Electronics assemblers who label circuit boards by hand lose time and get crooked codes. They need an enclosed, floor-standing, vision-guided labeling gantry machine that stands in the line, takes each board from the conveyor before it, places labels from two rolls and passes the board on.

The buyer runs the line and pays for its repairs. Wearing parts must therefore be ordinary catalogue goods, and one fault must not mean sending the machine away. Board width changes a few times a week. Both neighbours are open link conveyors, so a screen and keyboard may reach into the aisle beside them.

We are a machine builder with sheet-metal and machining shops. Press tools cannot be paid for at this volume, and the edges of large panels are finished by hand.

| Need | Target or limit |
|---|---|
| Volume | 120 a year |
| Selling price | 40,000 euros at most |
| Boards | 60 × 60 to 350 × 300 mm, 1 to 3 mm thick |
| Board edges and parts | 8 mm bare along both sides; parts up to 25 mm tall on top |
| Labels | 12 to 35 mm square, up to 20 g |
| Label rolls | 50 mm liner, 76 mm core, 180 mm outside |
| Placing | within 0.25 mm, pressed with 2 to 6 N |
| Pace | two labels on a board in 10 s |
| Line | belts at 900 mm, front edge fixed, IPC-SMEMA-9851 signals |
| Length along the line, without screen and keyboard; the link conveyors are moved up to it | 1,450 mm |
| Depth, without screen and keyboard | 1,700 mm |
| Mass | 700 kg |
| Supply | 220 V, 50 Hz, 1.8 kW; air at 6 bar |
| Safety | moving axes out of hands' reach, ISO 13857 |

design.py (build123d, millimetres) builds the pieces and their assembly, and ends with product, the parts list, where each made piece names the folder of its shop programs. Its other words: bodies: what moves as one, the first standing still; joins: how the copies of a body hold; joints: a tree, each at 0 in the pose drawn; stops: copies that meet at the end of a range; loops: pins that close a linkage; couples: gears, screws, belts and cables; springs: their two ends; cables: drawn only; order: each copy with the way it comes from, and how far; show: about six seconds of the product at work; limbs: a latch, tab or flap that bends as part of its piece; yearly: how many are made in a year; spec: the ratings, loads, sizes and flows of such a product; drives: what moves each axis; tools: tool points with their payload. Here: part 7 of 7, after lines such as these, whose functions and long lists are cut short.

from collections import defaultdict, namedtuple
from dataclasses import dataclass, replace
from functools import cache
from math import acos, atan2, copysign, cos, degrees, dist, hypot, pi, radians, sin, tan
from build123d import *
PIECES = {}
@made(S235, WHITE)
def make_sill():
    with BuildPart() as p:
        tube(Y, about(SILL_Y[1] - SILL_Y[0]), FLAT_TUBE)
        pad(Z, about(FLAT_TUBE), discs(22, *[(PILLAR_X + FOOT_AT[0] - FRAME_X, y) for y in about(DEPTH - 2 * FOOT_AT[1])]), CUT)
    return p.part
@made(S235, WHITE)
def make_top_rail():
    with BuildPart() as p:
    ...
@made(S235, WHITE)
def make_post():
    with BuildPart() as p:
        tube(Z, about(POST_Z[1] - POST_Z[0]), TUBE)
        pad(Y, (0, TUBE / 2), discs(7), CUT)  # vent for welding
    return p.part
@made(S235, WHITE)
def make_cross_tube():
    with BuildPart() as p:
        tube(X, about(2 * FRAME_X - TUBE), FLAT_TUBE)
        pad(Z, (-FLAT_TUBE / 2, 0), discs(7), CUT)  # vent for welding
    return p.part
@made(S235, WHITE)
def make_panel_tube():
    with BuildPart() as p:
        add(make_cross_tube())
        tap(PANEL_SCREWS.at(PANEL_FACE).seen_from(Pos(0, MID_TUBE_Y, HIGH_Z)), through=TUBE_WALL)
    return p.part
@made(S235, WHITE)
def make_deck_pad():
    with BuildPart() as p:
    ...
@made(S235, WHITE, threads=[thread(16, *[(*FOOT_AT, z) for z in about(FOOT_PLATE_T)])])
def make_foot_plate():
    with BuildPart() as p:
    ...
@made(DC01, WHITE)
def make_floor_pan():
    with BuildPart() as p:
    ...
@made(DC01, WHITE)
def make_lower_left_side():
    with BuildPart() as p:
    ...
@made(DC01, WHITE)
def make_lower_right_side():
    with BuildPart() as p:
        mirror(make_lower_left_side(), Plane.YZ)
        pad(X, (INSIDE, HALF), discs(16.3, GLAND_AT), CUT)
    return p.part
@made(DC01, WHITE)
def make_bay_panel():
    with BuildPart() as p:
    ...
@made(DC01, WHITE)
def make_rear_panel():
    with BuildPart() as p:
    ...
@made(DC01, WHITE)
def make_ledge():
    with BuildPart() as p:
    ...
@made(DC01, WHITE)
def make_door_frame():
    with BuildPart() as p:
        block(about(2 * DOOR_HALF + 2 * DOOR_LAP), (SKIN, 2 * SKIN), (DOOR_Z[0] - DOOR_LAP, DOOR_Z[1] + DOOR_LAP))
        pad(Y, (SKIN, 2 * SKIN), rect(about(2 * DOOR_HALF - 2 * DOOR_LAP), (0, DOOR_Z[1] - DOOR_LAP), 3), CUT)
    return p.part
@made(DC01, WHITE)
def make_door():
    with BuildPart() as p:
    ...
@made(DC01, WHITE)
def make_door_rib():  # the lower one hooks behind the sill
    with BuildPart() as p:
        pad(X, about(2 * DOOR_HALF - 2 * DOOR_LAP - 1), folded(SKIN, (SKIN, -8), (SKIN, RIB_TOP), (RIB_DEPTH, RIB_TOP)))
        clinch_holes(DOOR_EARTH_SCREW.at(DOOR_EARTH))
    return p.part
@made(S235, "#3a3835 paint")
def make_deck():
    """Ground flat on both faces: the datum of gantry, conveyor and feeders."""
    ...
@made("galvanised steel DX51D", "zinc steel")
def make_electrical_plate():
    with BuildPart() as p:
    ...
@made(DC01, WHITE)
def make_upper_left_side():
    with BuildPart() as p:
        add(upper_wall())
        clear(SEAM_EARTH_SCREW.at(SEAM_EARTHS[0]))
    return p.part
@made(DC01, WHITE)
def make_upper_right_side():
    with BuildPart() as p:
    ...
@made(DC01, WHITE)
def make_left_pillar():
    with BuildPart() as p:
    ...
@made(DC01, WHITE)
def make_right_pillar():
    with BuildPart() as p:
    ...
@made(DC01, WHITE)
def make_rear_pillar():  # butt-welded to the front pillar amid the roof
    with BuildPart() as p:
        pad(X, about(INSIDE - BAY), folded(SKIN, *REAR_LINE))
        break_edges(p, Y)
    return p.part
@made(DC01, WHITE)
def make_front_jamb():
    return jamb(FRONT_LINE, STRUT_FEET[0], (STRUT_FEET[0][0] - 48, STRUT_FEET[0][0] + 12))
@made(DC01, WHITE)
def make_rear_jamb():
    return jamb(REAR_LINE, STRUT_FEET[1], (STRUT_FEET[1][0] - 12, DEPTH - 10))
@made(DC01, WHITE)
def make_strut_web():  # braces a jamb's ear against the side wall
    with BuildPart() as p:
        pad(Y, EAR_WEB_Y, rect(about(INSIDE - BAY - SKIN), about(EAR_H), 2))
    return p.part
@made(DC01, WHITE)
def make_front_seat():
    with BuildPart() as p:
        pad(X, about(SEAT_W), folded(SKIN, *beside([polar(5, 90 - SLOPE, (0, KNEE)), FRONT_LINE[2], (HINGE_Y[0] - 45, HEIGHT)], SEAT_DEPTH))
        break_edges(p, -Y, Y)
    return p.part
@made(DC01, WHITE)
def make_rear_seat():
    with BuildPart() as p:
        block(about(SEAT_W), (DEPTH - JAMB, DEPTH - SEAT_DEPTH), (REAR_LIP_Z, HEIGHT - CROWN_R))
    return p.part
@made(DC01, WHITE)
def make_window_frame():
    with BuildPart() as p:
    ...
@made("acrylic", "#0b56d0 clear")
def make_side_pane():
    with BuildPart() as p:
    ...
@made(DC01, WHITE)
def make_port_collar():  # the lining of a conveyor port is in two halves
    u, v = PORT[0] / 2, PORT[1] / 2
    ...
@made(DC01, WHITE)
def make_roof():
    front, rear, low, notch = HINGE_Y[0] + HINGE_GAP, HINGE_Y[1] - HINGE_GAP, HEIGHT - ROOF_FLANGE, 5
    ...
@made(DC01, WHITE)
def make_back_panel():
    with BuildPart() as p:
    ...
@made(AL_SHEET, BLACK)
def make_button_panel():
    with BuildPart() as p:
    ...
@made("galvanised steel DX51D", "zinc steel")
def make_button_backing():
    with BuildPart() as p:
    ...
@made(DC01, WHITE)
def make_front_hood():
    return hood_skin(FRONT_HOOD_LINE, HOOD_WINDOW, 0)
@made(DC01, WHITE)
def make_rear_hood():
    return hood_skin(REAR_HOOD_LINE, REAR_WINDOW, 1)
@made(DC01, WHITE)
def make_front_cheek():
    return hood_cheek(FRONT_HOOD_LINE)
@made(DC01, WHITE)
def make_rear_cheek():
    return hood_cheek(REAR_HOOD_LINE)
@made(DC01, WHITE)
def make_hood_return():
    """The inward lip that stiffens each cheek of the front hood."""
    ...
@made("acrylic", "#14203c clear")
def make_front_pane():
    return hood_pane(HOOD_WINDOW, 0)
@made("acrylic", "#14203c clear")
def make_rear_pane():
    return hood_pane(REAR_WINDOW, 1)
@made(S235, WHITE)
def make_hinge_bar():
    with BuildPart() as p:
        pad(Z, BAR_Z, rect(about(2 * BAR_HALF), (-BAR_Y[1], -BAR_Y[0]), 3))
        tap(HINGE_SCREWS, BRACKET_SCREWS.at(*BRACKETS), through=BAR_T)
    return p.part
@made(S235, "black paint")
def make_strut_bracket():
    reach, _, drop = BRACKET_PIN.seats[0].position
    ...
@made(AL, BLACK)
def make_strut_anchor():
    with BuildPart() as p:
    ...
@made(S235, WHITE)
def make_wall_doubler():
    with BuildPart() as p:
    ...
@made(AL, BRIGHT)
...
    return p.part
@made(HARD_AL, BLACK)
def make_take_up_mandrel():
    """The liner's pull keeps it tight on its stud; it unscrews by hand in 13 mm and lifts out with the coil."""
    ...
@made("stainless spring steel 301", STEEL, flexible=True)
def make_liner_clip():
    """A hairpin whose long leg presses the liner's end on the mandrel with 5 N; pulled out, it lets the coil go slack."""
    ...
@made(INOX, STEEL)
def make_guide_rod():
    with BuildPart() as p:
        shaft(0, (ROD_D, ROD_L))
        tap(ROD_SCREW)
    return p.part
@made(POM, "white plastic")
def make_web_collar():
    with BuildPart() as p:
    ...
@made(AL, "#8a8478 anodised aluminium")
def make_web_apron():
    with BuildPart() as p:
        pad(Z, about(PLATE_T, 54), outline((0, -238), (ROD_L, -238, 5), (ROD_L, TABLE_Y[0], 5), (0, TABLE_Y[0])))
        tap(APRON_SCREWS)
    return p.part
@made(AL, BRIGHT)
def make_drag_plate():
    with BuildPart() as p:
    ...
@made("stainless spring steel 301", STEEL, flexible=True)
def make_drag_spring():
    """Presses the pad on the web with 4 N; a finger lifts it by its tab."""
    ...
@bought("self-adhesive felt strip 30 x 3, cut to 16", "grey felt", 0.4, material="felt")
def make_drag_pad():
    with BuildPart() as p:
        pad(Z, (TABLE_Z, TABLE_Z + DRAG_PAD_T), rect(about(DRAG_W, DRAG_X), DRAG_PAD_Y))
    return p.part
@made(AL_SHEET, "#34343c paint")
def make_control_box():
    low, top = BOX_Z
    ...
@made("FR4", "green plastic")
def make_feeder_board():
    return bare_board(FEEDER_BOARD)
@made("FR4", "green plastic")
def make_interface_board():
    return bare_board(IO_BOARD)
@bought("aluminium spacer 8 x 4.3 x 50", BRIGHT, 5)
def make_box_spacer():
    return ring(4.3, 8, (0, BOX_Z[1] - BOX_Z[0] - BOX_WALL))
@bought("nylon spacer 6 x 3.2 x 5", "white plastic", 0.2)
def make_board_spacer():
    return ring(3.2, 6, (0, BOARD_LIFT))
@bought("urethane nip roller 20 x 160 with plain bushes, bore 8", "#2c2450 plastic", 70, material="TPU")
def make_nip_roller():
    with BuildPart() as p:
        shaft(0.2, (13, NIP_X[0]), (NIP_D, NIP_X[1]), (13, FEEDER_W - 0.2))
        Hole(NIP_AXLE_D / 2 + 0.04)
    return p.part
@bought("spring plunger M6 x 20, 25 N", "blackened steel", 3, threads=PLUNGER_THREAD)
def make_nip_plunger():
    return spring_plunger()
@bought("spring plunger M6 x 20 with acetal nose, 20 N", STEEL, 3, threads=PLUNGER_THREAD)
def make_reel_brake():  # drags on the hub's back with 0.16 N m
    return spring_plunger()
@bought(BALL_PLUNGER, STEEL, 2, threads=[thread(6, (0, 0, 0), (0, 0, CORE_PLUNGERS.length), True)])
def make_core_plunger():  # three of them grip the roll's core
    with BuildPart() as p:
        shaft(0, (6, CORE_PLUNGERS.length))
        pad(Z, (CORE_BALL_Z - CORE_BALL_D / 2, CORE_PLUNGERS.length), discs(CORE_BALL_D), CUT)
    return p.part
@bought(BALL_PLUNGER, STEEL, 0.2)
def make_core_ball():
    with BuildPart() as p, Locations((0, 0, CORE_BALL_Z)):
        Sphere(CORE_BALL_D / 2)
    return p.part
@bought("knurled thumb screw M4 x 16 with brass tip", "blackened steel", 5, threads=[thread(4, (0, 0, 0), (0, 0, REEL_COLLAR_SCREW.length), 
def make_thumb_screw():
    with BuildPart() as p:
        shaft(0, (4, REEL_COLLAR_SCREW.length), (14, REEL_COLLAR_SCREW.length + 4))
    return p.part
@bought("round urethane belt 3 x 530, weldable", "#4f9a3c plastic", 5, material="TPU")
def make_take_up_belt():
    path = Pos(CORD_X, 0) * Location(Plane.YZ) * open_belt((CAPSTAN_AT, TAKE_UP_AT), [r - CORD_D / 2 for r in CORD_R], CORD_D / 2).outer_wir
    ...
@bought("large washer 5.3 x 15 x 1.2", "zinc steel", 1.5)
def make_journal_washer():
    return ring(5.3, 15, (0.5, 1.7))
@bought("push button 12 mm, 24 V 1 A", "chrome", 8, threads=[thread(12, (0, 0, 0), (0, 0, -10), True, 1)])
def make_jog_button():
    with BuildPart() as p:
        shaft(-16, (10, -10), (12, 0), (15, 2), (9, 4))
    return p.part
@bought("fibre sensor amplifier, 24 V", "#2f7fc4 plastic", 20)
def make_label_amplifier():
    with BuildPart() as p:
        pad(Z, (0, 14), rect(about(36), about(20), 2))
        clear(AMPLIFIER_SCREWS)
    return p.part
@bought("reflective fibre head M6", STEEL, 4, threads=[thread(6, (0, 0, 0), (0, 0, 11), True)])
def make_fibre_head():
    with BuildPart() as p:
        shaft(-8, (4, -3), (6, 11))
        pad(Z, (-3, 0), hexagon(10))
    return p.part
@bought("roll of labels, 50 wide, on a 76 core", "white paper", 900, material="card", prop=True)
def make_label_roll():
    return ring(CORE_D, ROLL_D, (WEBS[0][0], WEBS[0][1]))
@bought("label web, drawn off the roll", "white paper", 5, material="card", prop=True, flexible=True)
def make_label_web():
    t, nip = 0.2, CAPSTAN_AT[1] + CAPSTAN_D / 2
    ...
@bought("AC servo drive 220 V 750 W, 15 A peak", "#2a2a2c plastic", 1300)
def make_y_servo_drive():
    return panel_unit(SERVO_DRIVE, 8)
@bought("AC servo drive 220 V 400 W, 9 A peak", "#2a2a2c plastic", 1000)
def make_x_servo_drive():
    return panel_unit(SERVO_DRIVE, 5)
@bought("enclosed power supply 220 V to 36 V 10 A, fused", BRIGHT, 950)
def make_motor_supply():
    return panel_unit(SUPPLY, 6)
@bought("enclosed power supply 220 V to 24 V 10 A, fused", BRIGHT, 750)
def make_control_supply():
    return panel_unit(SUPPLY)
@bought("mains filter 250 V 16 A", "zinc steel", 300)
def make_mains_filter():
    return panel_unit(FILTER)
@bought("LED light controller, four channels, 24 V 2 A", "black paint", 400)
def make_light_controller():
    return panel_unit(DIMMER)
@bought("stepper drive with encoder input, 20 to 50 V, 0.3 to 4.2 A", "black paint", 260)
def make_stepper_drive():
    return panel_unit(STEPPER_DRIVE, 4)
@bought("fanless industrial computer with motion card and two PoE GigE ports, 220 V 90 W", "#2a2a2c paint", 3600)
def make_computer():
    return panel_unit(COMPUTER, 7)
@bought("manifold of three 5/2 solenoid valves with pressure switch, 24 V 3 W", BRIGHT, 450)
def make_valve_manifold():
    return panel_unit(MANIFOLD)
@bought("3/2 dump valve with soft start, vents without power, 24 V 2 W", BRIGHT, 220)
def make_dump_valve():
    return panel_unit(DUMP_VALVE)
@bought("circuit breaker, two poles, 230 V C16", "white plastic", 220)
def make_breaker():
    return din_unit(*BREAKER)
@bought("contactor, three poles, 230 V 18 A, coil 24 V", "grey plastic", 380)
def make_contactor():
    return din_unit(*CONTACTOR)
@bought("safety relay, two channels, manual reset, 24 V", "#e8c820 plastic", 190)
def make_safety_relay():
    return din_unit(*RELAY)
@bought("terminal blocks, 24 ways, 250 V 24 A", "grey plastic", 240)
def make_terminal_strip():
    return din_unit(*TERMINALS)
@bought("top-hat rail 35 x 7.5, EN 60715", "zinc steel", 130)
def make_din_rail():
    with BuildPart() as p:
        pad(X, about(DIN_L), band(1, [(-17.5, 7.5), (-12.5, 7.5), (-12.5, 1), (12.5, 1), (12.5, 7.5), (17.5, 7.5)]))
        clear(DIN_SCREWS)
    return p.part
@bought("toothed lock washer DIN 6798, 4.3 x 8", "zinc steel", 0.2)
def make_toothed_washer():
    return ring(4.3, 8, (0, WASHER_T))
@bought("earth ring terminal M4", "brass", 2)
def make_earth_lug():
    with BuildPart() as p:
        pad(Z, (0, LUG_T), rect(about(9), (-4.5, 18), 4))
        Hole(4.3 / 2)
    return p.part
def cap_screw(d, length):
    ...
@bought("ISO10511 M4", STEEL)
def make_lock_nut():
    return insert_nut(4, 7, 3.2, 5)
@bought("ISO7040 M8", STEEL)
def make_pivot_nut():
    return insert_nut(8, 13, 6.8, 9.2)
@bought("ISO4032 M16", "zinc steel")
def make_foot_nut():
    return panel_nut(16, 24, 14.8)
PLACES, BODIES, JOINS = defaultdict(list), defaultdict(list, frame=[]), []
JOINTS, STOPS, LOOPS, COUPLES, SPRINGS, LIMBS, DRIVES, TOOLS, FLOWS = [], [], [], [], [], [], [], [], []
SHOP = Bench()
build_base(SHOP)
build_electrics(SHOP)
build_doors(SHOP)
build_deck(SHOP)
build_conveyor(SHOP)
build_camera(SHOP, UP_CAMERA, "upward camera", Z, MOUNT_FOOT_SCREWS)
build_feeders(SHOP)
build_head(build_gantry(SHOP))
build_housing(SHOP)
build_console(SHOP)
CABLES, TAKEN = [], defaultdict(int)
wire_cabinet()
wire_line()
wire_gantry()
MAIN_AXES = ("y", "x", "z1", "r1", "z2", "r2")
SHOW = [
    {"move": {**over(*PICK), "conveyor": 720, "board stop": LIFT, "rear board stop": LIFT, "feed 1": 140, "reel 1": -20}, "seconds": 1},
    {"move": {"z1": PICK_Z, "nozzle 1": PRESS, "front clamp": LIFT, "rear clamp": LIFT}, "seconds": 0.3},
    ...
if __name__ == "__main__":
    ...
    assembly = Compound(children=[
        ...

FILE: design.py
        *[place * make_swivel_block() for place in PLACES["Swivel block"]],  # Swivel block
        *[place * cap_screw(8, 70) for place in PLACES["Cap screw M8x70"]],  # Cap screw M8x70
        *[place * make_keyboard_tray() for place in PLACES["Keyboard tray"]],  # Keyboard tray
        *[place * make_monitor() for place in PLACES["Monitor"]],  # Monitor
        *[place * make_keyboard() for place in PLACES["Keyboard"]],  # Keyboard
        *[place * make_mouse() for place in PLACES["Mouse"]],  # Mouse
    ])

product = {
    "name": "Vision-guided gantry labeler",
    "yearly": 120,
    "pieces": PIECES,
    "bodies": BODIES,
    "joins": JOINS,
    "joints": sorted(JOINTS, key=lambda joint: joint["name"] not in MAIN_AXES),
    "stops": STOPS,
    "loops": LOOPS,
    "couples": COUPLES,
    "springs": SPRINGS,
    "limbs": LIMBS,
    "drives": DRIVES,
    "tools": TOOLS,
    # Rails   220 V 16 A: cord, gland, isolator, breaker, filter, terminal strip; feeds the computer and the control supply.
    #         220 V drives: through both contactors in series to the servo drives and the motor supply.
    #         36 V 10 A: motor supply to stepper drives 1 to 5. 24 V 10 A: control supply to interface board, light controller, safety relays and monitor,
    #         and through the stop relay's contacts (4 A) to stepper drives 6 and 7.
    # Earth   terminal strip to a screw each on the electrical plate, both doors, the beam and both side housings with the base.
    # Y, X    servo, encoder and three sensors each: their servo drive (15 A and 9 A peak); one 8 mm hybrid cable each, X through pod 1 of the Y band.
    # Z, R    steppers with encoders, Z home sensors: stepper drives 1 to 4 (set to 1.7 and 0.7 A), through pods 3 and 4 of both bands. No axis has a brake.
    # Line    conveyor and both feed steppers (2.8 A): stepper drives 5 to 7, 6 mm cables through the deck.
    #         End switches of the six cylinders: the motion card's 24 V switch inputs, one 3 mm cable a cylinder beside its air lines.
    # Vision  both cameras: computer (GigE, PoE); both ring lights: light controller; the head's through pod 6. Monitor, keyboard, mouse: computer.
    # I/O     board eyes, start, pause and home buttons, feeder boards (label sensor, jog buttons), ejectors (pod 5), valves, tower, lamps, fans: interface board.
    #         Both SMEMA sockets (machine ready, board available): a dry contact and an input each on the interface board.
    # Stop    stop button: safety relay 1, which cuts both feeders and safety relay 2. Hood switches: relay 2, which drops both contactors and the dump valve.
    #         The reset button has a contact and a cable to each relay. The feeders jog only while relay 2 is off: hood open, gantry dead. The computer stays on.
    "cables": CABLES,
    "order": SHOP.steps,
    "show": SHOW,
    "spec": {
        "grams": 600000,
        "volts": 220,
        "watts": 1800,
        "mates": [["Keyboard tray-1", "VESA 100"]],
        "flows": FLOWS,
    },
}
